**Background**

We make heavy handling equipment and sell it through dealers, who plan the work cells, install the machines and service them. Their customers move engine blocks, castings and battery packs that are too heavy for the arms we offer now. We need a floor-mounted six-axis industrial robot arm for heavy loads. Its control cabinet exists and is not part of this job.

**Goals**

- Carry 620 kg at a reach of 2.9 m, taken from the first axis to the wrist centre.
- Turn at 50°/s or more on the three main axes and 75°/s or more on the three wrist axes.
- Swing at least 150° each way about the base.
- Bring one process cable and four air or water lines (10 bar) to couplers at the tool.
- Hold the load when power fails. One person must be able to free any single axis by hand with the cabinet dead.
- Use no more than four kinds of motor, since dealers stock the spares.

**Constraints**

- Mass up to 3,000 kg, the limit of the dealers' lifting gear.
- Base, with its connections, within 0.9 m by 1.2 m.
- Floor bolts: twelve M24 on an 800 mm circle, at 37.5°, 52.5° and 62.5° from the fore-and-aft line in each quarter. Installed floor plates and risers have this pattern.
- Tool flange to ISO 9409-1-200-6-M16.
- Supply from the cabinet: 400 V three-phase and 24 V.
- Indoor factory use, with dust and coolant spray.
- 500 arms a year, at a works cost of no more than €45,000 each without the cabinet.
- We are an iron and aluminium foundry with a machine shop. The foundry pours no wall thicker than 60 mm, and the shop has no gear grinder.

The designer's answer:

**What 620 kg asks of the arm**

The load weighs 620 × 9.81 = 6.08 kN. The tool flange stands 405 mm beyond the wrist centre, so at full stretch the load hangs about 3.3 m from axis 1. That is 20 kN m of tilt from the load alone, and about 40 with the arm's own weight. These moments decide the layout.

**Keeping the overhang off the shoulder**

1. **The elbow is driven from the shoulder, through a crank and a parallel rod.** With a motor in the elbow, axis 2 would bear the load's whole overhang: 6.08 × (1.315 + 1.65) = 18.0 kN m before any arm weight. With the rod, axis 2 feels the load as if it hung at the elbow: 6.08 × 1.315 = 8.0 kN m. The price is swing. The parallelogram must not fold flat, so crank and lower arm may differ by only 65° from square, and polyurethane dampers stop them there. At that limit load and upper arm put 14.0 kN m on the elbow, and the rod pulls 14.0 / (0.52 × sin 25°) = 64 kN, so each eye has two taper roller bearings.

2. **A gas spring balances axis 2.** The upper arm and wrist weigh about 665 kg. With the lower arm level, axis 2 must hold (620 + 665) × 9.81 × 1.315 = 16.6 kN m, plus 1.8 for the lower arm. A dead weight 0.85 m behind the axis that took 11.4 kN m of this would weigh 1.4 t and break the 3 t limit. The spring weighs 31 kg. Its pins stand 320 and 1,080 mm above axis 2, so it has no lever with the arm upright and pulls it back from either side. At +90° it gives 37.2 kN × 0.307 m = 11.4 kN m and leaves 7.0 to the drive. At −65° the drive holds 6.1.

3. **A counterweight on the crank helps axis 3.** The crank stays parallel to the upper arm, so the weight's moment falls off with the same cosine as the load's. With the upper arm level, load and arm ask about 14.0 kN m, more than the motor can hold without a break (11.3). Weight and crank tail take about 3.4 of it. A solid casting would pass the foundry's 60 mm, so the weight is a cast shell filled with steel shot and grout.

**Six axes from three motors**

4. **Two motor frames serve all axes.** Axes 1 to 3 share a 36 N m servo. Axes 4 to 6 share a small frame, with a stack 35 mm longer on axes 4 and 5, which hold the load against gravity. Axes 2 and 3 also take the same type of reducer. Cycloidal reducers take the shocks of starts and stops. With 12 N m from the small motors, which is what their drives' current gives, and 0.87 efficiency:

| Axis | Ratio | Motor gives | Reducer rated | Holding need |
|---|---|---|---|---|
| 1 | 212 | 6.6 kN m | 7.0 | none |
| 2 | 360 | 11.3 | 9.0 | 7.0 |
| 3 | 360 | 11.3 | 9.0 | 10.6, at worst 11.1 |
| 4 | 286 | 3.0 | 4.4 at the tube | 2.9 |
| 5 | 282 | 2.9 | 4.4 | 2.9 |
| 6 | 141 | 1.47 | 1.6 | load centre up to 0.24 m off the axis |

   At 60°/s the shoulder motors turn at 10 × 360 = 3,600 rpm.

5. **A crossed roller ring of Ø440 carries axis 1.** 40 kN m across its 0.37 m roller circle makes 2 × 40 / 0.37 = 216 kN, and the weight adds 0.44 × 29 = 13, against 650 kN static. The reducer therefore needs no main bearings and can be hollow.

**Getting 17 lines through a turning base**

6. **All cables and hoses rise through the centre of axis 1.** A loop outside the base would sweep the cell floor. Two tall brackets hold the clips high in the frame, so about 0.65 m of each line is free to twist: 170° / 0.65 = 260° a metre, against the ±360° of torsion-rated types. The arm tube is hollow too. Motor 6's cables lie in a flat coil that axis 5 winds and unwinds.

**Power loss and crashes**

7. **Every motor has a spring brake.** On axis 2 it holds 100 × 360 = 36 kN m, enough even if the gas spring is empty. Seven guarded buttons free the brakes by hand: each axis has its own, which works only while the enabling button is held too. A battery plugs in when the cabinet is dead. The arm and its load must be slung first, as a freed axis can fall.

8. **A soft steel pin, Ø42, ends axis 1's travel.** It bends in a crash and is then replaced.

**Making the pieces**

- *Links:* sand-cast ductile iron. Welded boxes would need many hours of fitting and welding on each arm. At 500 a year patterns are cheaper. Walls of the hollow links are mostly 13 to 20 mm, thicker toward bearing seats, with a little over 1° of draft and 3 mm of stock on machined faces. The worst corners of frame and lower arm carry an estimated 160 MPa when holding and 310 at peak torque, still to be strain-gauged, so the grade must yield at 320 MPa. In the hardest brake stop single corners may pass that. Larger radii and more metal, still to be worked out, must keep even that stop below yield, and the 310 MPa, which returns with every hard start and stop, within the iron's fatigue strength.
- *Covers, small motor housings and connector box:* sand-cast aluminium A356.
- *Large motor housing:* cast iron, which grows as the stator does and keeps its shrink fit when hot.
- *Shafts and pins:* turned, mostly from 42CrMo4, with ground seats.
- *Seven spur gears:* 16MnCr5, hobbed and case-hardened here. Their flanks must go to an outside grinder. The model has them hobbed at size, so stock for grinding must still be added.
- *Brackets, flat plates and foot pads:* laser-cut S235.
- *Cable guide:* moulded PA6.
- *Bought:* reducers, roller ring, gas spring, stators and rotors, brakes, resolvers, bearings, seals and connectors.

**Assembly and service**

1. Build the six motors on the bench.
2. Fit the roller ring to the frame, lower both onto the base, then fit the axis-1 drive, cable pipe and brackets.
3. Join lower arm and crank, lift them between the frame's cheeks, and push in the shoulder reducers and motors.
4. Build the upper arm. Set axis 4's backlash with two set screws, then tighten its reducer.
5. Hang the upper arm in the fork, pin the rod, and bolt the filled counterweight on.
6. Fit the gas spring empty with the arm upright, then charge it. Let the gas out before a pin, the lower arm or the axis-2 reducer comes off.
7. Add wrist, turning disc, tool stub, connector box and hoses. Fill with oil and calibrate.

**Check against the brief**

- *620 kg:* met only for mixed work and with the load's centre at the flange face. Axis 3 with the upper arm near level holds up to 11.1 kN m against a life rating of 9. Work that never leaves that pose halves the reducer's life: (9 / 11.1)^(10/3) = 0.5. The motor's margin there is only 2%. A real load's centre lies further out, and there the target is missed: at 200 mm from the flange, axis 5 allows about 430 kg. There 620 kg needs 2.9 + 6.08 × 0.2 = 4.1 kN m on axes 4 and 5, so longer motors that keep up 18 N m uncooled on the same current, as the cabinet stays. That gives the reducers' 4.4; whether this margin holds and the wrist still reaches 75°/s must be checked. Axis 3 then needs 12.3, so about 250 kg more counterweight 0.9 m behind it: 12.3 − 0.25 × 9.81 × 0.9 = 10.1, against the motor's 11.3. That is still above the reducer's 9 and leaves (9 / 10.1)^(10/3) = 0.68 of its life in that pose, so a stronger reducer must be found, or the buyer asked how long work stays there. The added counterweight's room behind the frame must still be found.
- *Reach 2.9 m:* met. The 65° limit keeps the arm from full stretch, so a lower arm of 1,280 mm would miss by 30 mm: 325 + (1,280 + 1,278) × cos 6° = 2,870 mm. Lower arm and rod are therefore 1,315 mm long: 325 + (1,315 + 1,278) × cos 6° = 2,904 mm.
- *Speed:* met by rating, at 60°/s on the main axes and 85°/s or more on the wrist. Cycle times are to be tested.
- *Swing:* met, ±170°.
- *Lines to the tool:* met. With the wrist hose fitted, the controller narrows axes 5 and 6. Cable life is to be tested.
- *Power failure and hand release:* met by calculation; each brake is tested on each arm. The brakes hold 36 kN m against 18.4 on axis 2 and 11.1 on axis 3, 28 × 282 = 7.9 against 4.1 on axes 4 and 5, and 28 × 141 = 3.9 against 1.5 on axis 6.
- *Kinds of motor:* met, three.
- *Mass:* met as drawn, 2,620 kg. The heavier counterweight makes it 2,620 + 250 = 2,870 kg, and the longer motors, thicker corners and any stronger reducer must stay within the 130 kg left.
- *Base:* about 0.81 by 1.04 m with fittings and sockets, without the mating plugs. These and the hoses have 1.20 − 1.04 = 0.16 m behind and 0.90 − 0.81 = 0.09 m across. That they fit with their bends isn't shown; plugs and elbows must be chosen and drawn.
- *Tool flange, supply:* met, with six M16 on a 200 mm circle round a Ø125 pilot, and with motors for 400 V and brakes for 24 V.
- *Casting walls:* not shown to stay within 60 mm everywhere. The thickest junctions must be measured in the model before patterns are made.
- *Floor bolts:* pattern met, fit to installed plates missed. The floor bolts screw into four foot pads, which must first be welded to the floor plate. The pads need plain holes, and bolts 30 mm longer must reach 90 − 61 = 29 mm into the plate's own threads, whose depth is still to be checked.
- *Dust and spray:* missed as drawn, and to be tested once sealed. The gears are sealed. The connector box has a sealed lid and a splash-proof drain plug in its floor, where an open hole would let spray in, and an O-ring seals the joint of the wrist's cable cover. But both are open round their lines: the box toward the cable pipe, the wrist toward the arm tube and at the cover's grommet. Split seals with a hole for each line must close them, and their shape has still to be worked out.
- *Cost:* not costed. Cast links, shared motors and the shared shoulder reducer serve it, but whether an arm stays within €45,000 must be worked out from suppliers' prices and shop hours before release.
- *Weak spots:* the axis-1 stop can absorb an estimated 11 kJ. At 75°/s the moving arm would bring 10 kJ to it, so axis 1 is held to 60°/s: 10 × (60 / 75)² = 6.4 kJ. The type test must include the stop. The suppliers of the shoulder reducers and the gas spring must confirm their ratings. The first castings of crank, arm housing and the wrist's oval cover must be cut open to look for voids.

**Not yet an arm for 620 kg**

The model that follows doesn't have the longer motors, the heavier counterweight, the stronger corners, the gears' grinding stock, the plain foot pads with their longer bolts or the seals round the lines. All of them hold up its release, as does the open choice of axis 3's reducer.

design.py (build123d, millimetres) builds the pieces and their assembly, and ends with product, the parts list, where each made piece names the folder of its shop programs. Its other words: bodies: what moves as one, the first standing still; joins: how the copies of a body hold; joints: a tree, each at 0 in the pose drawn; loops: pins that close a linkage; couples: gears, screws, belts and cables; cables: drawn only; order: each copy with the way it comes from, and how far; show: about six seconds of the product at work; stands: false if it is held, hung or bolted down; mounted: what a wall, door or bench holds; yearly: how many are made in a year; spec: the ratings, loads, sizes and flows of such a product; drives: what moves each axis; tools: tool points with their payload; tolerances: datums, sizes and fits that matter, by piece. Part 1 of 6:

FILE: design.py
"""Six-axis heavy-payload robot arm with a parallel rod: 620 kg at 2.9 m."""
import math
from functools import cache
from typing import NamedTuple

from build123d import *


# ---------------------------------------------------------------- axes
SHOULDER_X, SHOULDER_Z = 325, 930  # axes 2 and 3
LOWER_ARM, CRANK = 1315, 520  # the sides of the parallelogram
RISE, FOREARM = 290, 1245  # from the elbow up to axis 4, and on to the wrist centre
TOOL_FACE = 405  # from the wrist centre
RANGE_2, RANGE_3, ELBOW_SWING = (-65, 90), (-30, 132), 65  # the last is how far axes 2 and 3 may differ

SHOULDER = Pos(SHOULDER_X, 0, SHOULDER_Z)
ELBOW = SHOULDER * Pos(0, 0, LOWER_ARM)
UPPER_ARM = ELBOW * Pos(0, 0, RISE)
WRIST = UPPER_ARM * Pos(FOREARM, 0, 0)
UP, DOWN, NEAR, FAR, FRONT, REAR = Rot(0, 0, 0), Rot(180, 0, 0), Rot(90, 0, 0), Rot(-90, 0, 0), Rot(0, 90, 0), Rot(0, -90, 0)
SIDES = (NEAR, FAR)

# ---------------------------------------------------------------- shop standards
STOCK = 3  # on cast faces that are machined
DRAFT = 0.02  # a little over one degree
LEAD_IN = 0.8
PLAY, MORE_PLAY, WIDE_PLAY = 0.04, 0.1, 0.2  # comes off spigots to 100 across, off larger ones, and off those that another fit centres or that are over 400
SNUG, TIGHT, SHRUNK = 0.012, 0.04, 0.08  # interference of small bearings and keyed hubs, of large bearings and pressed shafts, and of what is shrunk on
CLOSE_PLAY, FLOAT = 0.01, 0.4  # comes off the pilots that centre a resolver or a slid-on wheel, and off a spigot that must leave its piece free to settle
CORD, GROOVE, GROOVE_WIDTH = 3, 2.4, 4  # every O-ring is squeezed by a fifth
CORD_SIDES = 16  # a bought O-ring's round cord has a section of so many sides
THIN_CORD, THIN_GROOVE, THIN_GROOVE_WIDTH = 2, 1.55, 2.5  # in the motors
PITCH = {3: 0.5, 4: 0.7, 5: 0.8, 6: 1, 8: 1.25, 10: 1.5, 12: 1.75, 16: 2, 20: 2.5, 24: 3}
CLEAR = {3: 3.4, 4: 4.5, 5: 5.5, 6: 6.6, 8: 9, 10: 11, 12: 13.5, 16: 17.5, 20: 22, 24: 30}
HEAD = {3: 5.5, 4: 7, 5: 8.5, 6: 10, 8: 13, 10: 16, 12: 18, 16: 24, 20: 30, 24: 36}
SINK = {4: 8, 5: 10, 6: 11, 8: 15, 10: 18, 12: 20, 16: 26, 20: 33}
COUNTERSUNK = 2.24  # a head's diameter, in threads
BOTTOM = (Align.CENTER, Align.CENTER, Align.MIN)


# ---------------------------------------------------------------- drawing aids
def polar(r, angle):
    return r * math.cos(math.radians(angle)), r * math.sin(math.radians(angle))


def ring(at, count, d, start=0):
    """Places on a bolt circle."""
    return [at * Pos(*polar(d / 2, start + 360 * k / count)) for k in range(count)]


def lifted(places, height):
    return [place * Pos(0, 0, height) for place in places]


def corners(*points):
    """The circles that round a polygon's corners (x, y, radius), taken anticlockwise."""
    circles = []
    for k, (x, y, r) in enumerate(points):
        here = Vector(x, y)
        back, on = ((Vector(*points[i % len(points)][:2]) - here).normalized() for i in (k - 1, k + 1))
        centre = here + (back + on).normalized() * r / math.sin(math.acos(back.dot(on)) / 2)
        circles.append((centre.X, centre.Y, math.copysign(r, on.cross(back).Z)))
    return circles


def oblong(x0, x1, y0, y1, r):
    return corners((x0, y0, r), (x1, y0, r), (x1, y1, r), (x0, y1, r))


def mirrored(half):
    """A whole outline from the half that lies below the x axis, taken toward +x."""
    return [*half, *[(x, -y, r) for x, y, r in reversed(half) if y]]


def outline(circles, inset=0):
    """A band drawn tight round circles (x, y, r), anticlockwise; a negative radius is a hollow."""
    circles = [(Vector(x, y), r - inset) for x, y, r in circles]
    normals = [math.degrees(math.atan2((b - a).Y, (b - a).X) - math.acos((p - q) / (b - a).length)) for (a, p), (b, q) in zip(circles, circles[1:] + circles[:1])]
    edges = []
    for k, (centre, r) in enumerate(circles):
        come, go = normals[k - 1], normals[k]
        sweep = (go - come) % 360 if r > 0 else -((come - go) % 360)
        ahead, s = circles[(k + 1) % len(circles)]
        edges.append(Edge.make_three_point_arc(*(centre + Vector(*polar(r, come + sweep * f)) for f in (0, 0.5, 1))))
        edges.append(Edge.make_line(centre + Vector(*polar(r, go)), ahead + Vector(*polar(s, go))))
    return Wire(edges)


def slab(circles, layers, at=UP, edge=0):
    """A body lofted through layers (height, inset), or (height, inset, another outline); edge rounds its two ends."""
    solid = Solid.make_loft([Pos(0, 0, h) * outline(other[0] if other else circles, inset) for h, inset, *other in layers], ruled=True)
    for end, r in zip((0, -1), edge if isinstance(edge, tuple) else (edge, edge)):
        if r:
            solid = solid.fillet(r, solid.faces().sort_by(Axis.Z)[end].edges())
    return at * solid


def prism(circles, low, high, at=UP):
    return at * Solid.extrude(Pos(0, 0, low) * Face(outline(circles)), (0, 0, high - low))


def side_slab(circles, y0, y1, inset=0, edge=0):
    """A side view (x, z) drawn out from y0 to y1, with draft to both sides of y = 0."""
    return slab(circles, [(-y, inset + abs(y) * DRAFT) for y in sorted({y0, y1, min(max(0, y0), y1)}, reverse=True)], NEAR, edge)


def spun(profile, at=UP):
    """A profile (radius, height) revolved about z."""
    return at * Solid.revolve(Face(Wire.make_polygon([(r, 0, z) for r, z in profile])), 360, Axis.Z)


def peg(profile, at=UP):
    """The same, closed along the axis."""
    return spun([(0, profile[0][1]), *profile, (0, profile[-1][1])], at)


def drafted_ends(x0, x1, reach, at=UP):
    """Keeps what lies between x0 and x1, with draft on both end faces toward y = +-reach."""
    more = reach * DRAFT
    plan = Wire.make_polygon([(x0 - more, 0), (x0, -reach), (x1, -reach), (x1 + more, 0), (x1, reach), (x0, reach)])
    return at * Solid.extrude(Pos(0, 0, -reach) * Face(plan), (0, 0, 2 * reach))


def broken(points, size, skip=()):
    """Chamfers the square outside corners of an anticlockwise profile."""
    out = []
    for k, point in enumerate(points):
        here = Vector(*point)
        back, on = (Vector(*points[i % len(points)]) - here for i in (k - 1, k + 1))
        if point[0] and k not in skip and abs(back.dot(on)) < 1e-9 and on.cross(back).Z > 0 and min(back.length, on.length) >= 2 * size:
            out += [tuple(here + way.normalized() * size)[:2] for way in (back, on)]
        else:
            out.append(point)
    return out


class Turned(NamedTuple):
    """A round piece along z: from start, steps (diameter, end) outside and inside."""
    start: float
    outside: list
    inside: list = ()
    edge: float = 0.5
    cone: tuple = ()  # the lead-in for a lip seal: the diameter and place of the corner that it replaces, its depth, and its end (+1 or -1)

    def lead_in(self):
        """The two ends (radius, z) of that cone of 20 degrees."""
        d, z, depth, end = self.cone
        return [(d / 2 - depth, z), (d / 2, z - end * depth / math.tan(math.radians(20)))]

    def wall(self, steps):
        ends = [self.start, *(end for _, end in steps)]
        return [(d / 2, z) for (d, _), pair in zip(steps, zip(ends, ends[1:])) for z in pair]

    def profile(self):
        return broken(self.wall(self.outside) + self.wall(self.inside or [(0, self.outside[-1][1])])[::-1], self.edge)


class Seat(NamedTuple):
    """A machined face of that diameter, and steps (diameter, depth) bored into it; z points out of the metal."""
    at: Location
    face: float
    steps: list = ()
    above: float = 12
    blind: bool = False

    def profile(self):
        points, level = [(self.face / 2, self.above), (self.face / 2, 0)] if self.face else [], 0
        for d, depth in self.steps:
            lead = LEAD_IN if points and points[-1][0] - d / 2 > 2 else 0
            points += [(d / 2 + lead, -level), (d / 2, -level - lead)] if lead else [(d / 2, -level if points else self.above)]
            points.append((d / 2, -depth))
            level = depth
        return points

    def solid(self):
        return peg(self.profile(), self.at)

    def core(self, length=40):
        """The sand that leaves stock in the bore, with its tapered print."""
        first = self.steps[0][0] / 2 - STOCK
        points, level = [(0, length + first / 8), (first - length / 10, length), (first, 0)], 0
        for k, (d, depth) in enumerate(self.steps):
            floor = -depth + STOCK * (self.blind or k < len(self.steps) - 1)
            points += [(d / 2 - STOCK, level)] * (k > 0) + [(d / 2 - STOCK, floor)]
            level = floor
        return spun([*points, (0, level)], self.at)


class Boss(NamedTuple):
    """Steps (diameter, length) turned or milled on the outside from an end face; all is cleared out to the diameter 'clear'."""
    at: Location
    clear: float
    steps: list
    above: float = 12

    def profile(self):
        points, level = [], 0
        for d, length in self.steps:
            points += [(d / 2 - LEAD_IN, -level), (d / 2, -level - LEAD_IN), (d / 2, -length)]
            level = length
        return [*points, (self.clear / 2, -level)]

    def solid(self):
        return spun([(0, self.above), (0, 0), *self.profile(), (self.clear / 2, self.above)], self.at)


class Flat(NamedTuple):
    """A face or pocket floor milled inside an outline."""
    at: Location
    circles: list
    above: float = 12

    def solid(self):
        return prism(self.circles, 0, self.above, self.at)


class Groove(NamedTuple):
    """An O-ring's groove, milled into a face; its middle lies 'inset' within an outline."""
    at: Location
    circles: list
    inset: float
    depth: float = GROOVE
    width: float = GROOVE_WIDTH

    def path(self):
        return outline(self.circles, self.inset)

    def solid(self):
        outer, inner = (prism([(x, y, r - self.inset + side * self.width / 2) for x, y, r in self.circles], -self.depth, 1, self.at) for side in (1, -1))
        return outer - inner


class Holes(NamedTuple):
    """Like holes; z points out of each mouth. A thread is drawn at its major diameter, depth long."""
    places: list
    d: float
    depth: float
    pitch: float = 0
    through: bool = False
    sink: tuple = ()
    ream: bool = False
    above: float = 1
    countersink: float = 0

    def drilled(self):
        return self.depth + (1 if self.through else 3 * self.pitch + self.ream)

    def solid(self):
        core = (self.d - self.pitch) / 2
        points = [(self.sink[0] / 2, self.above), (self.sink[0] / 2, -self.sink[1]), (self.d / 2, -self.sink[1])] if self.sink else [(self.d / 2, self.above)]
        if self.countersink:
            points = [(self.countersink / 2 + self.above, self.above), (self.d / 2, (self.d - self.countersink) / 2)]
        if self.through:
            return peg([*points, (self.d / 2, -self.drilled())])
        points += [(self.d / 2, -self.depth), (core, -self.depth)] * bool(self.pitch)
        return spun([(0, self.above), *points, (core, -self.drilled()), (0, -self.drilled() - 0.6 * core * (self.d < 40))])

    def seats(self):
        """Where the heads of its screws bear."""
        return lifted(self.places, -self.sink[1] if self.sink else 0)

    def threads(self):
        return [{"male": False, "d": self.d, "pitch": self.pitch, "from": list(a.position), "to": list(b.position)} for a, b in zip(self.places, lifted(self.places, -self.depth))]


def tapped(places, size, depth, **more):
    return Holes(places, size, depth, more.pop("pitch", 0) or PITCH[size], **more)


def clearance(places, size, depth, sink=0, **more):
    return Holes(places, CLEAR[size], depth, through=True, sink=(SINK[size], sink) if sink else (), **more)


def sync_marks(*places):
    """Drilled points that face each other across a joint when its axis is at zero; the revolution counters are set by them."""
    return Holes(list(places), 4, 3, above=2)


def machine(*cuts):
    """Takes faces, seats and holes out of the part that is being built."""
    for cut in cuts:
        if not isinstance(cut, Holes):
            add(cut.solid(), mode=Mode.SUBTRACT)
    holes = [place * tool for cut in cuts if isinstance(cut, Holes) for tool in [cut.solid()] for place in cut.places]
    if holes:
        add(holes, mode=Mode.SUBTRACT)


def turn(shape):
    """Revolves a Turned piece's profile into the part that is being built."""
    revolve(Face(Wire.make_polygon([(r, 0, z) for r, z in shape.profile()])), Axis.Z)
    if shape.cone:
        (r0, z0), (r1, z1) = shape.lead_in()
        add(spun([(r0, z0), (r1, z1), (r1 + 1, z1), (r1 + 1, z0)]), mode=Mode.SUBTRACT)


def window(circles, at, depth, length=40):
    """The core of an opening in a wall, with its tapered print outside."""
    return slab(circles, [(-depth, 0), (0, 0), (length, length / 12)], at)


def slot(length, width):
    return [((width - length) / 2, 0, width / 2), ((length - width) / 2, 0, width / 2)]


def pair(at, distance):
    return [at * Pos(x, 0) for x in (-distance / 2, distance / 2)]


# ---------------------------------------------------------------- bearings, seals and small standard parts
class Bearing(NamedTuple):
    bore: float
    od: float
    width: float
    taper: bool = False

    def race(self, z):
        """The diameter at which the inner ring, with its rolling parts, meets the outer ring."""
        return self.bore + (self.od - self.bore) * (0.62 + 0.26 * z / self.width if self.taper else 0.6)


B6208, B6206, B6205, B6204, B6005 = Bearing(40, 80, 18), Bearing(30, 62, 16), Bearing(25, 52, 15), Bearing(20, 47, 14), Bearing(25, 47, 12)
B22220, B61924 = Bearing(100, 180, 55), Bearing(120, 165, 22)  # the first is the sealed BS2-2220-2RS, which is wider than the open one
B22210 = Bearing(50, 90, 28)  # the sealed BS2-2210-2RS
B30210, B30214 = Bearing(50, 90, 21.75, True), Bearing(70, 125, 26.25, True)
B32936, B32932 = Bearing(180, 250, 45, True), Bearing(160, 220, 38, True)
TAPER_STAND = 0.07  # of its width, a taper bearing's inner ring stands back from the outer ring's back
PLUG, PLUG_PITCH, PLUG_LENGTH, PLUG_COLLAR = 20, 1.5, 14, 25  # DIN 908 M20x1.5


@cache
def make_outer_ring(b):
    """A taper bearing's outer ring has its back on z = 0; in the others the rolling parts run in a groove."""
    high, race = b.width * (0.8 if b.taper else 1), b.race(0) / 2 + 0.03
    lip, side = race - (b.od - b.bore) / 25, 0.1 * b.width - 0.03
    inside = [(b.race(high) / 2 + 0.03, high), (race, 0)] if b.taper else [(lip, high), (lip, high - side), (race, high - side), (race, side), (lip, side), (lip, 0)]
    with BuildPart() as outer:
        add(spun(broken([(b.od / 2, 0), (b.od / 2, high), *inside], 1, skip=range(2, 8))))
    return outer.part


@cache
def make_inner_ring(b):
    # Its rollers or balls and their cage are one body with it
    low, shoulder = b.width * TAPER_STAND * b.taper, (b.bore + (b.od - b.bore) * 0.32) / 2
    z0, z1 = low + 0.1 * b.width, b.width * (0.8 if b.taper else 0.9)
    with BuildPart() as inner:
        add(spun(broken([(b.bore / 2, low), (shoulder, low), (shoulder, z0), (b.race(z0) / 2, z0), (b.race(z1) / 2, z1), (shoulder, z1), (shoulder, b.width), (b.bore / 2, b.width)], 1, skip=(1, 3, 4, 6))))
    return inner.part


@cache
def make_seal(shaft, od, width):
    """Radial lip seal; the air side lies on z = 0."""
    r, big, lip = shaft / 2, od / 2, (od - shaft) / 10
    with BuildPart() as seal:
        add(spun([(r + lip, 0), (big, 0), (big, width), (big - lip, width), (big - lip, lip), (r + 2 * lip, lip), (r + 2 * lip, 0.8 * width), (r, 0.8 * width), (r, 0.6 * width)]))
    return seal.part


@cache
def make_o_ring(bore, cord=CORD):
    with BuildPart() as o_ring:
        with BuildSketch(Plane.XZ), Locations(((bore + cord) / 2, 0)):
            RegularPolygon(cord / 2, CORD_SIDES)
        revolve()
    return o_ring.part


def make_laid_o_ring(groove, thickness=CORD):
    """An O-ring as it lies in a cover's groove."""
    path = Pos(0, 0, -groove.depth / 2) * groove.path()
    with BuildPart() as o_ring:
        with BuildSketch(Plane(path @ 0, x_dir=(0, 0, 1), z_dir=path % 0)) as cord:
            RegularPolygon(thickness / 2, CORD_SIDES)
        sweep(cord.sketch, path)
    return o_ring.part


@cache
def make_screw(size, length):
    """ISO 4762."""
    tip = min(0.6, 0.12 * size)
    with BuildPart() as screw:
        add(peg([(size / 2 - tip, -length), (size / 2, tip - length), (size / 2, 0), (HEAD[size] / 2, 0), (HEAD[size] / 2, 0.9 * size), (0.44 * HEAD[size], size)]))
        with BuildSketch(Plane.XY.offset(size)):
            RegularPolygon(0.41 * size, 6, major_radius=False)
        extrude(amount=-0.55 * size, mode=Mode.SUBTRACT)
    return screw.part


def make_countersunk_screw(size, length):
    """ISO 10642."""
    head = COUNTERSUNK * size
    with BuildPart() as screw:
        add(peg([(size / 2 - 0.6, -length), (size / 2, 0.6 - length), (size / 2, (size - head) / 2), (head / 2, 0)]))
        with BuildSketch():
            RegularPolygon(size / 3, 6, major_radius=False)
        extrude(amount=-0.4 * size, mode=Mode.SUBTRACT)
    return screw.part


@cache
def make_set_screw(size, length):
    """ISO 4026."""
    with BuildPart() as screw:
        add(peg([(size / 2 - 0.6, -length), (size / 2, 0.6 - length), (size / 2, 0)]))
        with BuildSketch():
            RegularPolygon(size / 4, 6, major_radius=False)
        extrude(amount=-0.6 * size, mode=Mode.SUBTRACT)
    return screw.part


@cache
def make_washer(bore, od, thickness):
    with BuildPart() as washer:
        Cylinder(od / 2, thickness, align=BOTTOM)
        Hole(bore / 2)
    return washer.part


@cache
def make_dowel(d, length):
    with BuildPart() as dowel:
        Cylinder(d / 2, length, align=BOTTOM)
        chamfer(dowel.edges().filter_by(GeomType.CIRCLE), d / 10)
    return dowel.part


def make_oil_plug(d=PLUG, length=PLUG_LENGTH, collar=PLUG_COLLAR, high=4):
    with BuildPart() as plug:
        add(peg([(d / 2, -length), (d / 2, 0), (collar / 2, 0), (collar / 2, high)]))
        with BuildSketch(Plane.XY.offset(high)):
            RegularPolygon(d / 4, 6, major_radius=False)
        extrude(amount=-2 * high, mode=Mode.SUBTRACT)
    return plug.part


def make_drain_plug():
    with BuildPart() as plug:
        add(peg([(PLUG / 2, -10), (PLUG / 2, 0)]))
        with BuildSketch():
            RegularPolygon(5, 6, major_radius=False)
        extrude(amount=-5, mode=Mode.SUBTRACT)
    return plug.part


def make_breather(length=12):
    with BuildPart() as breather:
        add(peg([(PLUG / 2, -length), (PLUG / 2, 0), (15, 0), (15, 11), (12, 14)]))
        add(peg([(4, -13), (4, 8)]), mode=Mode.SUBTRACT)
        with Locations((0, 0, 5)):
            Cylinder(1.5, 32, rotation=(90, 0, 0), mode=Mode.SUBTRACT)
    return breather.part


GREASE_NIPPLE_D = 8  # thread, major diameter
GREASE_NIPPLE_DEEP = 5.5  # length of the thread
GREASE_NIPPLE_AF = 9  # hexagon, across flats
GREASE_NIPPLE_BODY = 3  # height of the hexagon
GREASE_NIPPLE_ANGLE = 0  # the head's lean from the thread's axis
GREASE_NIPPLE_Z = 3  # height at which the head's axis leaves the thread's
GREASE_NIPPLE_OUT = 0  # along the head's axis to its foot
GREASE_NIPPLE_HEAD = 6.5  # diameter of the head's bead, which the coupler grips


def make_grease_nipple():
    lean = math.radians(GREASE_NIPPLE_ANGLE)
    along = (math.sin(lean), 0, math.cos(lean))
    with BuildPart() as nipple:
        Cylinder(GREASE_NIPPLE_D / 2, GREASE_NIPPLE_DEEP, align=(Align.CENTER, Align.CENTER, Align.MAX))
        chamfer(nipple.edges().group_by(Axis.Z)[0], 0.6)
        with BuildSketch():
            RegularPolygon(GREASE_NIPPLE_AF / 2, 6, major_radius=False, rotation=30)  # a flat faces +x
        extrude(amount=GREASE_NIPPLE_BODY)
        with BuildSketch(Plane(origin=(0, 0, GREASE_NIPPLE_Z), x_dir=(along[2], 0, -along[0]), z_dir=(0, -1, 0))):  # half the head
            f = GREASE_NIPPLE_OUT
            Polygon((0, 0), (3, 0), (3, f), (2.45, f + 1.4), (2.45, f + 2.8), (GREASE_NIPPLE_HEAD / 2, f + 3.8), (GREASE_NIPPLE_HEAD / 2, f + 4.9), (1.6, f + 7.5), (0, f + 7.5), align=None)
        revolve(axis=Axis((0, 0, GREASE_NIPPLE_Z), along))
        with Locations(Plane(origin=(0, 0, GREASE_NIPPLE_Z), x_dir=(along[2], 0, -along[0]), z_dir=along).offset(GREASE_NIPPLE_OUT + 7.5)):
            Cylinder(1, 1, mode=Mode.SUBTRACT)
            with Locations((0, 0, -0.9)):
                Sphere(0.9)  # the ball that closes it
        with Locations((0, 0, -GREASE_NIPPLE_DEEP)):
            Cylinder(1.25, GREASE_NIPPLE_DEEP + GREASE_NIPPLE_Z, align=(Align.CENTER, Align.CENTER, Align.MIN), mode=Mode.SUBTRACT)
    return nipple.part


def plug_holes(places, depth, sink=1, above=12):
    return tapped(places, PLUG, depth, pitch=PLUG_PITCH, through=True, sink=(PLUG_COLLAR + 5, sink), above=above)


class Key(NamedTuple):
    """DIN 6885 A, on the +x side of a shaft of diameter d."""
    d: float
    width: float
    height: float
    length: float
    middle: float

    def floor(self):
        return self.d / 2 - 0.6 * self.height

    def at(self):
        return Pos(self.floor(), 0, self.middle) * FRONT

    def pocket(self):
        return Flat(self.at(), slot(self.length, self.width), self.height)

    def top(self):
        return self.floor() + self.height + 0.2

    def way(self, z0, z1):
        """The keyway in the hub."""
        return Solid.make_box(self.top(), self.width + PLAY, z1 - z0, Plane((0, -(self.width + PLAY) / 2, z0)))


@cache
def make_key(key):
    with BuildPart() as bar:
        with BuildSketch():
            SlotOverall(key.length, key.width + SNUG)
        extrude(amount=key.height)
    return bar.part


# ---------------------------------------------------------------- end stops of axes 2 and 3: polyurethane blocks, pressed flat against cast abutments
DAMPER, DAMPER_PLATE, DAMPER_SCREWS, DAMPER_GAP = (80, 46, 35), 5, 44, 2


def damper_seat(x, y, z, facing, turned):
    """Where a damper lies, so that a link meets it just past the angle 'turned'; the link's face at x, z looks 'facing' degrees up from +x."""
    return Rot(0, turned, 0) * Pos(x, y, z) * Rot(0, 90 - facing, 0) * Pos(0, 0, DAMPER_GAP + DAMPER[2]) * Rot(0, 180, 0)


def abutment(seat, length, low, high, y0, y1):
    """A block from y0 to y1, between two heights over a damper's seat."""
    return prism(oblong(-length / 2, length / 2, low, high, 5), *sorted(seat.position.Y - y for y in (y0, y1)), seat * NEAR)


def damper_screws(seats):
    return [at for seat in seats for at in pair(seat, DAMPER_SCREWS)]


def make_damper():
    length, width, height = DAMPER
    with BuildPart() as damper:
        add(slab(oblong(-length / 2, length / 2, -width / 2, width / 2, 6), [(0, 0), (height - 4, 0), (height, 3)]))
        machine(clearance(damper_screws([Pos(0, 0, height)]), 8, height, sink=height - DAMPER_PLATE))
    return damper.part


# ---------------------------------------------------------------- spur gears
# The flanks need grinding to grade 5 of ISO 1328 after hardening, true to the ground bore: axis 4's backlash and axis 5's 21 m/s rest on it.
# The shop has no gear grinder, so its route hobs them at size, and a gear grinder outside must finish them
class Gear(NamedTuple):
    module: float
    teeth: int
    low: float
    high: float
    backlash: float = 0.1  # comes off the thickness of each tooth

    def tip(self):
        return self.module * (self.teeth + 2)

    def gaps(self):
        """The tooth gaps of a 20 degree involute wheel with a tooth on +x."""
        pitch = self.module * self.teeth / 2
        base, root, out = pitch * math.cos(math.radians(20)), pitch - 1.25 * self.module, pitch + self.module + 0.2
        involute = lambda r: math.tan(math.acos(min(base / r, 1))) - math.acos(min(base / r, 1))
        half = lambda r: math.degrees((math.pi * self.module + 2 * self.backlash) / (4 * pitch) + involute(r) - involute(pitch))
        flanks = [[Vector(*polar(r, side * half(r))) for r in (root, (root + out) / 2, out)] for side in (-1, 1)]
        edges = [*(Edge.make_three_point_arc(*flank) for flank in flanks), *(Edge.make_line(flanks[0][k], flanks[1][k]) for k in (0, 2))]
        gap = Solid.extrude(Pos(0, 0, self.low - 0.5) * Face(Wire(edges)), (0, 0, self.high - self.low + 1))
        return [Rot(0, 0, 360 * (k + 0.5) / self.teeth) * gap for k in range(self.teeth)]


def centres(a, b):
    return a.module * (a.teeth + b.teeth) / 2


# ---------------------------------------------------------------- servo motors: the flange's face on z = 0, the shaft toward -z
SPIGOT, SHIELD_SPIGOT = 4, 6
BRAKE_PILOT, RESOLVER_PILOT = 4, 3  # the end shield's bore behind the rear bearing centres the brake, and the brake the resolver, to 0.05 in all
STATOR_FIT = 0.1  # the large stator's housing is of iron and grows as it does; the small one's, of aluminium, holds it to 117 C
RESOLVER_BORE, RESOLVER_ROTOR, RESOLVER_OD, RESOLVER_FLANGE, RESOLVER_CIRCLE, RESOLVER_LENGTH = 16, 34, 52, 72, 62, 24  # size 21
RESOLVER_TOP = 20  # of its rotor
SOCKET_PITCH = 1.5
WAVE_SPRING, WAVE_SQUEEZE, WAVE_THICKNESS = 2, 0.8, 0.5  # the room behind the rear bearing, and how much higher its spring is when free
SLIDING = 0.02  # the play of that bearing's outer ring
PIN_DEPTH = 3  # of the hole for the set screw in the stator
EARTH_LUG = (9.5, 1.7, 23, 5.5)  # width, palm, length and barrel


class Plug(NamedTuple):
    """A round socket with its plug, in a boss on one flat of a motor's cover."""
    name: str
    thread: float
    body: float
    length: float
    flat: float  # degrees from -x
    y: float
    z: float  # behind the end shield
    boss: float = 10  # over the flat; a low one lets the flange's screw and its key pass


LARGE_PLUGS = (Plug("Large power plug", 32, 45, 48, 0, 0, 26), Plug("Resolver plug", 16, 21, 24, 45, 0, 20, 4))  # power, brake and earth, then resolver and thermistor
SMALL_PLUGS = (Plug("Motor power plug", 20, 25, 24, 0, 13, 20), LARGE_PLUGS[1]._replace(flat=0, y=-15, boss=10))


class Motor(NamedTuple):
    size: str
    square: float
    flange: float
    pilot: float
    circle: float
    bolt: int
    across: float  # the eight-sided body
    tie: int  # the screws of shield and cover
    tie_count: int
    tie_circle: float
    shield_od: float
    housing: float
    shield: float
    length: float
    crown: float
    stator: float
    rotor: float
    stack: tuple
    front: Bearing
    rear: Bearing
    seal: tuple
    front_wall: float
    core: float
    nose: Key
    nose_end: float
    brake: tuple  # diameter, length, screw circle, screw
    brake_key: Key
    waves: int  # of the bearing's spring
    plugs: tuple
    bosses: tuple  # for the plugs: half width and height
    lead: float  # each phase's lead, and its hole in the end shield
    lead_bore: float
    cable: float
    waist: float = 0  # how far the housing's flats lie back between its ribs

    def back(self):
        return self.housing + self.shield

    def series(self):
        """The motor whose seal, end shield, brake and cover it takes."""
        return SMALL if self is LONG else self

    def rear_at(self):
        return self.back() - 5 - WAVE_SPRING - self.rear.width

    def brake_end(self):
        return self.back() + self.brake[1]

    def octagon(self):
        return corners(*[(*polar(self.across / 2 / math.cos(math.pi / 8), 22.5 + 45 * k), self.across / 8) for k in range(8)])

    def bolts(self, z=0):
        return ring(Pos(0, 0, z), 4, self.circle, 45)

    def ties(self, z):
        return ring(Pos(0, 0, z), self.tie_count, self.tie_circle, 180 / self.tie_count)

    def brake_screws(self, z):
        return ring(Pos(0, 0, z), 3, self.brake[2])

    def resolver_screws(self, z):
        return ring(Pos(0, 0, z), 3, RESOLVER_CIRCLE, 60)

    def sockets(self):
        return [tapped([Rot(0, 0, p.flat) * Pos(-self.across / 2 - p.boss, p.y, self.back() + p.z) * REAR], p.thread, 15, pitch=SOCKET_PITCH, through=True, sink=(p.body + 1, 1), above=3) for p in self.plugs]

    def earth(self):
        return Pos(-self.lead_r() - self.lead_bore / 2 - 3.5, -EARTH_LUG[2] / 2, self.back()) * Rot(0, 0, 90)

    def lead_r(self):
        return (self.brake[0] + self.stator) / 4 - 1

    def mouth(self):
        """The cover's opening, round the brake and the earth lug."""
        x, y, _ = self.earth().position
        return [(0, 0, self.brake[0] / 2 + 7), (x, -y, 5.4), (x, y, 5.4)]

    def cover_groove(self):
        return Groove(Pos(0, 0, self.back()), self.mouth(), -2.2, THIN_GROOVE, THIN_GROOVE_WIDTH)

    def stator_pin(self):
        """Where a set screw clocks the stator, so that its leads lie under their holes."""
        return Pos(-self.stator / 2, 0, sum(self.stack) / 2) * REAR

    def lead_holes(self):
        """Under the plugs: one for each phase, then the thermistor's."""
        r, (power, signal) = self.lead_r(), self.plugs
        spots = [(power, k * (self.lead_bore + 2)) for k in (-1, 0, 1)] + [(signal, 0)]
        return [Rot(0, 0, p.flat) * Pos(-math.sqrt(r ** 2 - (p.y / 2 + y) ** 2), p.y / 2 + y, self.back()) for p, y in spots]


LARGE = Motor("Large", 192, 20, 180, 215, 12, 184, 6, 8, 177, 189, 162, 14, 265, 120, 160, 104, (36, 146), B6208, B6206, (40, 62, 7), 25, 50, Key(32, 10, 8, 45, -32), -58, (140, 52, 124, 6), Key(26, 8, 7, 25, 193),
              6, LARGE_PLUGS, ((31, 54), (19, 40)), 4.3, 6, 17, 4)  # 250 N on the bearing; leads and cable of 6 mm2
SMALL = Motor("Small", 130, 14, 110, 145, 8, 126, 4, 6, 121, 131, 130, 14, 216, 80, 108, 68, (29, 114), B6205, B6204, (25, 40, 7), 20, 34, Key(22, 6, 6, 32, -28), -49, (88, 36, 78, 4), Key(18, 6, 6, 18, 158),
              4, SMALL_PLUGS, ((31, 42),), 2.8, 4.5, 12)  # 125 N on the bearing; leads and cable of 1.5 mm2
MORE_STACK = 35  # axes 4 and 5 hold the load against its weight, and take the small motor with a longer stack
LONG = SMALL._replace(size="Long", housing=SMALL.housing + MORE_STACK, length=SMALL.length + MORE_STACK, stack=(SMALL.stack[0], SMALL.stack[1] + MORE_STACK),
                      brake_key=SMALL.brake_key._replace(middle=SMALL.brake_key.middle + MORE_STACK))
MOTORS = {1: LARGE, 2: LARGE, 3: LARGE, 4: LONG, 5: LONG, 6: SMALL}


def motor_housing_cuts(m):
    wall = (m.across - m.stator) / 2 - m.waist
    inside = [(m.stator + 2 * THIN_GROOVE_WIDTH, THIN_GROOVE), (m.stator - STATOR_FIT, m.housing - m.stack[0]), (m.stator - 6, m.housing - m.front_wall), (m.front.od - SNUG, m.housing - m.front_wall + m.front.width)]
    return [Seat(Pos(0, 0, m.housing), m.across * 1.15, inside), Boss(Pos(0, 0, -SPIGOT) * DOWN, m.square * 1.42, [(m.pilot - MORE_PLAY, SPIGOT)]),
            Seat(Pos(0, 0, -SPIGOT) * DOWN, m.seal[1] + 10, [(m.seal[1], SPIGOT + m.front_wall - m.front.width + STOCK + 1)]),
            Holes(m.bolts(m.flange), CLEAR[m.bolt], m.flange, through=True, sink=(HEAD[m.bolt] + 1, 1 + (m is not LARGE))), tapped(m.ties(m.housing), m.tie, 3 * m.tie),
            tapped(lifted([m.stator_pin()], wall), 6, wall + 1, through=True, above=2)]


@cache
def motor_housing_pattern(m):
    half, rib = m.square / 2, m.tie * 1.8
    with BuildPart() as housing:
        add(slab(oblong(-half, half, -half, half, m.square / 10), [(-SPIGOT - STOCK, 0), (m.flange, 0.6)], edge=(0, 2)))
        add(slab(m.octagon(), [(0, m.waist - 1.5), (m.housing + STOCK, m.waist + 1.5)]))
        add([peg([(rib + 2.2, -SPIGOT - STOCK), (rib - 0.8, m.housing + STOCK)], at) for at in m.ties(0)])
    return housing.part


def motor_housing_cores(m):
    bore, _, seal = motor_housing_cuts(m)[:3]
    return [bore._replace(steps=bore.steps[1:], blind=True).core().fuse(seal.core(28))]


def make_motor_housing(m):
    with BuildPart() as housing:
        add(motor_housing_pattern(m))
        add(motor_housing_cores(m), mode=Mode.SUBTRACT)
        machine(*motor_housing_cuts(m))
    return housing.part


def shield_shape(m):
    return Turned(m.rear_at(), [(m.rear.od + 14, m.housing - SHIELD_SPIGOT), (m.stator - STATOR_FIT - MORE_PLAY, m.housing), (m.shield_od, m.back())], [(m.rear.od + SLIDING, m.rear_at() + m.rear.width + WAVE_SPRING), (m.rear.od - 10, m.back())])


def shield_holes(m):
    return [clearance(m.ties(m.back()), m.tie, m.shield), tapped(m.brake_screws(m.back()), m.brake[3], m.shield + SHIELD_SPIGOT, through=True), Holes(m.lead_holes(), m.lead_bore, m.shield + SHIELD_SPIGOT, through=True),
            tapped([m.earth()], 5, 9.5)]


def make_end_shield(m):
    with BuildPart() as shield:
        turn(shield_shape(m))
        machine(m.cover_groove(), *shield_holes(m))
    return shield.part


def motor_cover_cuts(m):
    return [Flat(Pos(0, 0, m.back()) * DOWN, oblong(-m.square, m.square, -m.square, m.square, 20)),
            Holes(m.ties(m.back() + 24), CLEAR[m.tie], 24, through=True, sink=(SINK[m.tie], 4) if m is LARGE else (SINK[m.tie] + 2, 8), above=m.brake[1] + 2), *m.sockets()]


@cache
def motor_cover_pattern(m):
    z, half = m.back(), m.across / 2
    crown = [(*polar(m.crown / 15, 22.5 + 45 * k), m.crown / 2) for k in range(8)]
    with BuildPart() as cover:
        add(slab(m.octagon(), [(z - STOCK, 0), (m.brake_end() + 2, 1.2), (m.length - 5, 0, crown), (m.length, 7, crown)]))
        add([peg([(m.tie * 1.75, z - STOCK), (m.tie * 1.75 - 0.6, z + 22)], at) for at in m.ties(0)])
        add([slab(oblong(-half - p.boss - 1, -half + 30, -wide, wide, 6), [(z - STOCK, 0), (z + high, 1)], Rot(0, 0, p.flat), (0, 3)) for p, (wide, high) in zip(m.plugs, m.bosses)])
    return cover.part


def motor_cover_cores(m):
    z, room, half = m.back(), m.mouth()[0][2], m.across / 2
    with BuildPart() as core:
        for p, (wide, high) in zip(m.plugs, m.bosses):
            add(prism(oblong(8 - half - p.boss, -half + 34, 8 - wide, wide - 8, 5), z + 5, z + high - 7, Rot(0, 0, p.flat)))
        add(prism(m.mouth(), z - STOCK, z + 5))
        add(peg([(room - 22, z - 30), (room - 18, z - STOCK), (room, z - STOCK), (room, m.brake_end() + 5), (m.crown / 2 - 2, m.length - 7)]))
    return [core.part]


def make_motor_cover(m):
    with BuildPart() as cover:
        add(motor_cover_pattern(m))
        add(motor_cover_cores(m), mode=Mode.SUBTRACT)
        machine(*motor_cover_cuts(m))
    return cover.part


def motor_shaft_shape(m):
    return Turned(m.nose_end, [(m.nose.d + SNUG, -SPIGOT - 2), (m.front.bore + SNUG, m.front_wall), (m.front.bore + 8, m.front_wall + 3), (m.core + 6, m.stack[0]), (m.core + TIGHT, m.stack[1]), (m.rear.bore + 7, m.rear_at()),
                               (m.rear.bore + SNUG, m.back() + 1), (m.brake_key.d + SNUG, m.brake_end() + 3.5), (RESOLVER_BORE + SNUG, m.brake_end() + RESOLVER_TOP - 0.5)], edge=0.3)


def motor_shaft_holes(m):
    """For the screws that hold the pinion and the resolver's rotor."""
    return [tapped([Pos(0, 0, m.nose_end) * DOWN], 8, 20), tapped([Pos(0, 0, m.brake_end() + RESOLVER_TOP - 0.5)], 5, 13)]


def make_motor_shaft(m):
    with BuildPart() as shaft:
        turn(motor_shaft_shape(m))
        machine(m.nose.pocket(), m.brake_key.pocket(), *motor_shaft_holes(m))
    return shaft.part


def make_wave_spring(m):
    """It presses the rear bearing's outer ring forward, and is drawn at its free height."""
    room = WAVE_SPRING - WAVE_THICKNESS
    wave = lambda d: Edge.make_spline([(*polar(d / 2, 45 * k / m.waves), (room + (room + WAVE_SQUEEZE) * math.cos(math.radians(45 * k))) / 2) for k in range(8 * m.waves)], periodic=True)
    with BuildPart() as spring:
        extrude(Face.make_surface_from_curves(wave(m.rear.od - 9), wave(m.rear.od - 0.5)), WAVE_THICKNESS, dir=(0, 0, 1))
    return spring.part


def make_stator(m):
    low, high = m.stack
    head = low - m.front_wall - 2
    with BuildPart() as stator:
        turn(Turned(low - head, [(m.stator - 10, low), (m.stator, high), (m.stator - 10, high + head)], [(m.rotor + 6, low), (m.rotor + 1.2, high), (m.rotor + 6, high + head)], 1))
        add(peg([(3.1, -PIN_DEPTH), (3.1, 1)], m.stator_pin()), mode=Mode.SUBTRACT)
    return stator.part


def make_rotor(m):
    with BuildPart() as rotor:
        turn(Turned(m.stack[0], [(m.rotor, m.stack[1])], [(m.core, m.stack[1])]))
    return rotor.part


def brake_holes(m):
    return [clearance(m.brake_screws(m.brake_end()), m.brake[3], m.brake[1], sink=m.brake[1] - 26), tapped(m.resolver_screws(m.brake_end()), 4, 8)]


def make_brake_body(m):
    d, bore, z, end = m.brake[0], m.brake_key.d + 14, m.back(), m.brake_end()
    with BuildPart() as body:
        turn(Turned(z - BRAKE_PILOT, [(shield_shape(m).inside[-1][0] - CLOSE_PLAY, z), (d, end)], [(bore, z + 5), (m.brake[2] - 14, z + 12), (bore, end - RESOLVER_PILOT - 0.5), (RESOLVER_OD, end)]))
        machine(*brake_holes(m))
    return body.part


def make_brake_disc(m):
    hub, z, end = m.brake_key.d + 12, m.back(), m.brake_key.middle + m.brake_key.length / 2 + 2
    top = m.brake_end() + 4  # the resolver's rotor clamps its hub against the shaft's shoulder
    with BuildPart() as disc:
        turn(Turned(z + 1, [(hub, z + 5.1), (m.brake[2] - 16, z + 11.9), (hub, end + 2), (m.brake_key.d + 6, top)], [(m.brake_key.d, top)]))
        add(m.brake_key.way(z, end + 1), mode=Mode.SUBTRACT)
    return disc.part


def make_resolver_stator():
    with BuildPart() as stator:
        turn(Turned(-RESOLVER_PILOT, [(RESOLVER_OD - CLOSE_PLAY, 0), (RESOLVER_FLANGE, 4), (RESOLVER_OD, RESOLVER_LENGTH)], [(RESOLVER_ROTOR + 0.6, RESOLVER_LENGTH)]))
        machine(clearance(LARGE.resolver_screws(4), 4, 4))
    return stator.part


def make_resolver_rotor():
    with BuildPart() as rotor:
        turn(Turned(4, [(RESOLVER_ROTOR, RESOLVER_TOP)], [(RESOLVER_BORE, RESOLVER_TOP)]))
    return rotor.part


def make_socket(plug):
    """Keyed round socket with its mating plug, screwed into a wall whose face is z = 0."""
    thread, r = plug.thread / 2, plug.body / 2
    with BuildPart() as socket:
        add(peg([(thread, -8), (thread, 0), (r - 0.5, 0), (r - 0.5, 5), (r - 1.5, 5), (r - 1.5, 8), (r, 8), (r, 0.75 * plug.length), (0.8 * thread, plug.length)]))
    return socket.part


def make_earth_lug():
    """Crimped ring terminal; the wire leaves along +x."""
    width, palm, length, barrel = EARTH_LUG
    with BuildPart() as lug:
        with BuildSketch():
            Circle(width / 2)
            Rectangle(length / 2, barrel - 1, align=(Align.MIN, Align.CENTER))
            Circle(2.65, mode=Mode.SUBTRACT)
        extrude(amount=palm)
        with BuildSketch(Plane.YZ.offset(length - width / 2)):
            with Locations((0, barrel / 2 + 0.1)):
                Circle(barrel / 2)
        extrude(amount=-8)
    return lug.part


# ---------------------------------------------------------------- cycloidal reducers: the output's face on z = 0, the input at +z
class Reducer(NamedTuple):
    name: str
    output: float
    length: float
    front: float  # where the case begins
    body: list  # its steps up to the flange; the last is its spigot
    od: float
    flange: tuple
    nose: float  # the case behind the flange
    back: float
    ring: tuple  # count, circle and screw of the case
    bolts: tuple  # the same of the output
    sink: float  # 0 where the output is tapped
    input: float
    plate: bool = False  # it goes in nose first, and carries a small motor on a plate
    gap: float = 0  # degrees of the flange, about -y, that a wheel covers and that have no screw

    def spigot(self):
        return self.body[-1][0]

    def ring_places(self, z):
        count, circle, _ = self.ring
        if self.gap:
            return [Pos(*polar(circle / 2, self.gap / 2 - 90 + k * (360 - self.gap) / (count - 1)), z) for k in range(count)]
        return ring(Pos(0, 0, z), count, circle, 180 / count)

    def bolt_places(self, at):
        return ring(at, *self.bolts[:2], 180 / self.bolts[0])

    def o_rings(self):
        """The diameter of each spigot that is sealed, the place of its groove, and the side from which the ring goes on."""
        return [(self.spigot(), self.flange[0] - 5, DOWN)] * (not self.plate) + [(self.nose, self.flange[1] + 8, UP)] * (self.plate or self is SHOULDER_GEAR)

    def case_holes(self):
        return clearance(self.ring_places(self.flange[1]), self.ring[2], self.flange[1] - self.flange[0])

    def through_holes(self):
        return clearance(self.bolt_places(Pos(0, 0, self.length)), self.bolts[2], self.length, sink=self.sink)

    def output_threads(self):
        return tapped(self.bolt_places(DOWN), self.bolts[2], 2 * self.bolts[2] + 2)

    def plate_threads(self):
        return tapped(ring(Pos(0, 0, self.back), 4, PLATE_CIRCLE, PLATE_CLOCK), 8, 16)

    def oil_ports(self):
        """In the nose of a reducer that a plate closes: one fills it from above, and one drains it."""
        return tapped([Pos(0, 0, self.back - PORT_BACK) * side * Pos(0, 0, self.nose / 2) for side in (REAR, FRONT)], PORT_PLUG[0], (self.nose - self.output) / 2, pitch=PORT_PITCH, through=True, sink=(16, 4))


REGISTER = 5  # how deep an output sits in its link
BASE_GEAR = Reducer("Base", 330, 116, 6, [(400, 36), (500, 46)], 580, (46, 71), 440, 116, (24, 544, 16), (18, 216, 16), 0, 128)
SHOULDER_GEAR = Reducer("Shoulder", 290, 175, 12, [(350, 85)], 404, (85, 110), 320, 161, (36, 378, 12), (24, 240, 16), 25, 52)

ARM_GEAR = Reducer("Arm", 150, 106, 8, [(190, 28)], 232, (28, 46), 190, 112, (12, 210, 10), (14, 112, 12), 0, 36, True, 85)
TILT_GEAR = Reducer("Tilt", 216, 102, 10, [(240, 34), (276, 65)], 318, (65, 83), 270, 102, (16, 298, 10), (16, 176, 12), 28, 40)
ROLL_GEAR = ARM_GEAR._replace(name="Roll", length=80, back=86, bolts=(10, 104, 12), gap=0)
BASE_GEAR_BORE, HUB_PILOT, HUB_DOWEL = 100, 170, Pos(BASE_GEAR.bolts[1] / 2, 0)
DRAIN_PORT = tapped([Pos(0, -BASE_GEAR.nose / 2, 94) * NEAR], PLUG, (BASE_GEAR.nose - BASE_GEAR.output) / 2, pitch=PLUG_PITCH, through=True, sink=(27, 1))  # the lowest place of axis 1's oil
PLATE_CIRCLE, PLATE_CLOCK, PLATE, PLATE_SPIGOT = 168, 20, 16, 5.5  # a small motor's plate on the back of its reducer
PORT_PLUG, PORT_PITCH, PORT_BACK = (10, 8, 14, 3), 1, 14  # DIN 908 M10x1: thread, length, collar and its height; how far it lies from the reducer's back
MOTOR_SEAT = SPIGOT + GROOVE  # an O-ring lies under each motor's spigot
INPUT_GEAR_END, INPUT_GEAR_WEB = 22, 19


def make_reducer_case(r):
    play = FLOAT if r is BASE_GEAR else MORE_PLAY
    bore = [(r.output + 0.1, r.back - GROOVE * r.plate)] + [(r.output + 2 * GROOVE_WIDTH, r.back)] * r.plate
    with BuildPart() as case:
        turn(Turned(r.front, [*r.body[:-1], (r.spigot() - play, r.flange[0]), (r.od, r.flange[1]), (r.nose - play, r.back)], bore, 0.8))
        for d, z, _ in r.o_rings():
            add(spun([(d / 2 - GROOVE, z - GROOVE_WIDTH / 2), (d / 2 + 1, z - GROOVE_WIDTH / 2), (d / 2 + 1, z + GROOVE_WIDTH / 2), (d / 2 - GROOVE, z + GROOVE_WIDTH / 2)]), mode=Mode.SUBTRACT)
        machine(r.case_holes(), *[r.plate_threads(), r.oil_ports()] * r.plate, *[DRAIN_PORT] * (r is BASE_GEAR))
    return case.part


def make_reducer_output(r):
    # The carrier is one body with its bearings, eccentric shafts and cycloid discs
    bore = [(HUB_PILOT, REGISTER + 1)] if r is BASE_GEAR else [(0, INPUT_GEAR_END - 0.1), (r.input + 8.1, 34.1)] if r is TILT_GEAR else [(0, INPUT_GEAR_END - 2)]
    with BuildPart() as output:
        turn(Turned(0, [(r.output - MORE_PLAY, r.length)], [*bore, (r.input + 0.1, r.length)], 1))
        machine(r.through_holes() if r.sink else r.output_threads())
        if r is BASE_GEAR:  # the hub's dowel, and the oil's way from the hub's bore to the drain
            way_down = Pos(0, -r.input / 2, DRAIN_PORT.places[0].position.Z)
            machine(Holes([HUB_DOWEL * DOWN], 10, 14, ream=True))
            add([peg([(8, -r.length), (8, 8)], way_down), peg([(8, 0), (8, r.output / 2)], way_down * NEAR)], mode=Mode.SUBTRACT)
        if r.plate:  # the oil's way between the two ports
            add(peg([(4, -r.nose), (4, 0)], r.oil_ports().places[0]), mode=Mode.SUBTRACT)
    return output.part


def input_gear_screw(m):
    return Pos(0, 0, m.nose_end - 1 - INPUT_GEAR_WEB) * DOWN


def make_input_gear(r, m, gap):
    """Keyed and screwed to the nose of a motor whose flange is gap from the output's face; drawn in the motor's place."""
    with BuildPart() as gear:
        turn(Turned(INPUT_GEAR_END - gap, [(r.input, -SPIGOT - 2)], [(SINK[8], input_gear_screw(m).position.Z), (CLEAR[8], m.nose_end - 1), (m.nose.d, -SPIGOT - 2)]))
        add(m.nose.way(m.nose_end, 0), mode=Mode.SUBTRACT)
    return gear.part


# ---------------------------------------------------------------- base
PAD, FOOT_TOP, SKIRT_R, DECK = 25, 60, 352, 221
ANCHOR_R, ANCHOR_ANGLES, ANCHOR_SINK = 400, (37.5, 52.5, 62.5), 3
BASE_PROFILE = [(SKIRT_R, PAD - STOCK), (349, 136), (341, 146), (306, 156), (234, 206), (228, DECK + STOCK)]
BASE_ROOM = [(325, PAD - 45), (332, PAD - STOCK), (330, 122), (318, 134), (296, 137), (247, 137), (247, 160), (205, 188), (142, 188), (142, DECK + STOCK), (138, DECK + 40)]
FOOT = [(85, 300, 10), (300, 120, 10), (388, 245, 30), (378, 344, 22), (190, 400, 40), (132, 394, 14)]
GUSSETS = [(62, 305, 48, 112), (300, 135, 56, 132)]  # where each starts, its heading and its length
GUSSET_WIDTH, GUSSET_BLENDS = 26, (10, 36)  # the radii at the skirt, toward the bolts and away from them
RIB_WIDTH, RIB_END, RIB_TOP = 30, 302, 190
LUG_Y = 55
NECK_X, NECK_TOP = -410, 205  # the connector box's seat
BASE_NECK = corners((NECK_X - 5.5, -214, 6), (-360, -172, 8), (-360, 172, 8), (NECK_X - 5.5, 214, 6))
# Axis 1's fixed stop is a low lug on a broad plinth. The pin, which ends just over the plinth, meets it with its tip and bends at 100 to 215 kN
STOP_R, STOP_ANGLE, STOP_TOP, STOP_HALF, PLINTH_TOP = 288, -27, 233, 20, 208
STOP_BUFFER = (20, 5, 6, 8)  # diameter, height, stud and its length
QUARTERS = [(1, 1), (-1, 1), (-1, -1), (1, -1)]
RING_BORE, RING_RACE, RING_OD, RING_WIDTH, RING_INNER_CIRCLE, RING_OUTER_CIRCLE = 290, 364, 440, 50, 324, 404  # crossed rollers
RING_SEAT = DECK - 3
FRAME_SEAT = RING_SEAT + RING_WIDTH + 5
BASE_GEAR_AT = Pos(0, 0, 186) * DOWN
HUB_OD, HUB_SEAL = 260, (260, 290, 16)
ANCHORS = [Pos(sx * x, sy * y, FOOT_TOP) for sx, sy in QUARTERS for x, y in (polar(ANCHOR_R, a) for a in ANCHOR_ANGLES)]
BOX_SCREWS = [Pos(NECK_X, y, z) * REAR for y, z in ((0, 140), (-150, 100), (150, 100))]  # the driver reaches them through the sockets' holes
LID_FRONT, LID_REAR = [Pos(-390, y, NECK_TOP) for y in (-112, 0, 112)], [Pos(-620, y, NECK_TOP) for y in (-238, 238)]
STOP_BUFFERS = [Rot(0, 0, STOP_ANGLE + 180) * Pos(STOP_R, side * (STOP_HALF + 10 * DRAFT), STOP_TOP - 10) * Rot(side * (math.degrees(DRAFT) - 90), 0, 0) for side in (-1, 1)]
BREATHER = Pos(250, 0, 196) * Rot(0, 35, 0)  # vents the room round the hub
MEDIA_FACE = Pos(0, SKIRT_R + 4, 70) * FAR  # a pad on the far side, away from the electrics, for the oil drain and for the tool's air and water
BASE_FITTINGS = [MEDIA_FACE * Pos(x, 20) for x in (-60, -20, 20, 60)]
PIPE_THREAD, PIPE_PITCH = 20.9, 1.814  # G1/2
DRAIN, DRAIN_PIPE_OD, DRAIN_PIPE_LENGTH = BASE_GEAR_AT * DRAIN_PORT.seats()[0], 25, 142
SOLE = 5  # the plate that closes the base under the harness lies against the skirt, between the foot pads
SOLE_SCREWS = [Pos(*at, PAD) * DOWN for at in [polar(316, a) for a in (0, 58, 122, -122, -58)] + [(-385, y) for y in (-92, 92)]]
SKIRT_BOSS = Pos(-305, -140, 156)
BASE_MARK = sync_marks(Pos(0, 231, 213) * FAR)
BASE_FLANGE_SEAT = BASE_GEAR_AT * Pos(0, 0, BASE_GEAR.flange[0])
BASE_CUTS = [
    Flat(Pos(0, 0, PAD) * DOWN, oblong(-450, 450, -450, 450, 20)),
    Seat(BASE_FLANGE_SEAT, BASE_GEAR.od + 6, [(BASE_GEAR.spigot(), 14)], above=8),
    Seat(Pos(0, 0, DECK), 470, [(RING_RACE - 4, DECK - RING_SEAT), (HUB_SEAL[1], 36)]),
    Flat(Pos(0, 0, NECK_TOP), oblong(-440, -335, -230, 230, 12)),
    Flat(Pos(NECK_X, 0, 115) * REAR, oblong(-110, 110, -230, 230, 12)),
    tapped(ring(BASE_FLANGE_SEAT, *BASE_GEAR.ring[:2], 7.5), 16, 28),
    clearance(ring(Pos(0, 0, 188) * DOWN, 24, RING_INNER_CIRCLE), 12, RING_SEAT - 188, sink=13),
    Holes(ANCHORS, CLEAR[24], FOOT_TOP - PAD, through=True, sink=(52, ANCHOR_SINK)),
    Holes([Pos(sx * x, sy * y, FOOT_TOP) for sx, sy in QUARTERS for x, y in ((355, 315), (303, 322))], 20, FOOT_TOP - PAD, through=True),
    Holes([Pos(283, sy * 283, FOOT_TOP) for sy in (-1, 1)], 30, FOOT_TOP - PAD, through=True),
    tapped(STOP_BUFFERS, 6, 10), tapped(BOX_SCREWS, 10, 20), tapped(LID_FRONT, 5, 12), tapped([BREATHER], PLUG, 40, pitch=PLUG_PITCH, through=True, above=4),
    Flat(MEDIA_FACE, oblong(-92, 92, -54, 60, 12), 8), tapped(BASE_FITTINGS, PIPE_THREAD, 34, pitch=PIPE_PITCH, through=True), Holes([Pos(0, MEDIA_FACE.position.Y, DRAIN.position.Z) * FAR], DRAIN_PIPE_OD + 2, 28, through=True),
    tapped(SOLE_SCREWS, 6, 14), tapped([SKIRT_BOSS], 8, 14), BASE_MARK]


def fin(points, width, at):
    """An upright rib along x: its outline (x, z), thinner toward the top."""
    low = min(z for _, z in points)
    return at * Solid.make_loft([Wire.make_polygon([(x, side * (width / 2 - (z - low) * DRAFT), z) for x, z in points]) for side in (-1, 1)], ruled=True)


def gusset(x, y, heading, length):
    """A foot's gusset, blended into the skirt on both sides."""
    at, low = Pos(x, y) * Rot(0, 0, heading), PAD - STOCK
    axis, parts = at.inverse().position, [fin([(0, low), (length, low), (length - 1, FOOT_TOP + 6), (0.4 * length, 140), (2, 148)], GUSSET_WIDTH, UP)]
    under_the_edge = fin([(0, low), (length - 4, low), (length - 5, FOOT_TOP + 6), (0.4 * length + 4, 132), (0, 132)], 200, UP)
    for side in (-1, 1):
        r = GUSSET_BLENDS[side * axis.Y < 0]
        across = side * (GUSSET_WIDTH / 2 + r)
        centre = Vector(axis.X + math.sqrt((SKIRT_R + r) ** 2 - (across - axis.Y) ** 2), across)
        root = Vector(axis.X + math.sqrt((SKIRT_R - 8) ** 2 - axis.Y ** 2), 0)
        web = Solid.extrude(Face(Wire.make_polygon([root, (centre.X, 0), centre, axis + (centre - axis).normalized() * (SKIRT_R - 8)])), (0, 0, DECK))
        parts.append((web & under_the_edge) - peg([(r + 0.4, low - 1), (r + 3.6, 136)], Pos(centre)))
    return [at * part for part in parts]


def fixed_stop():
    lug = corners(*mirrored([(130, -72, 2), (PLINTH_TOP - 3, -58, 14), (PLINTH_TOP, -STOP_HALF - (STOP_TOP - PLINTH_TOP) * DRAFT, 6), (STOP_TOP, -STOP_HALF, 2)]))
    across = prism(lug, -STOP_R - 70, 0, REAR)
    return Rot(0, 0, STOP_ANGLE + 180) * (across & spun([(224, 130), (STOP_R + 59, 130), (STOP_R + 56, STOP_TOP + 1), (STOP_R - 49, STOP_TOP + 1), (STOP_R - 50, DECK - 3), (224, DECK - 3)]))
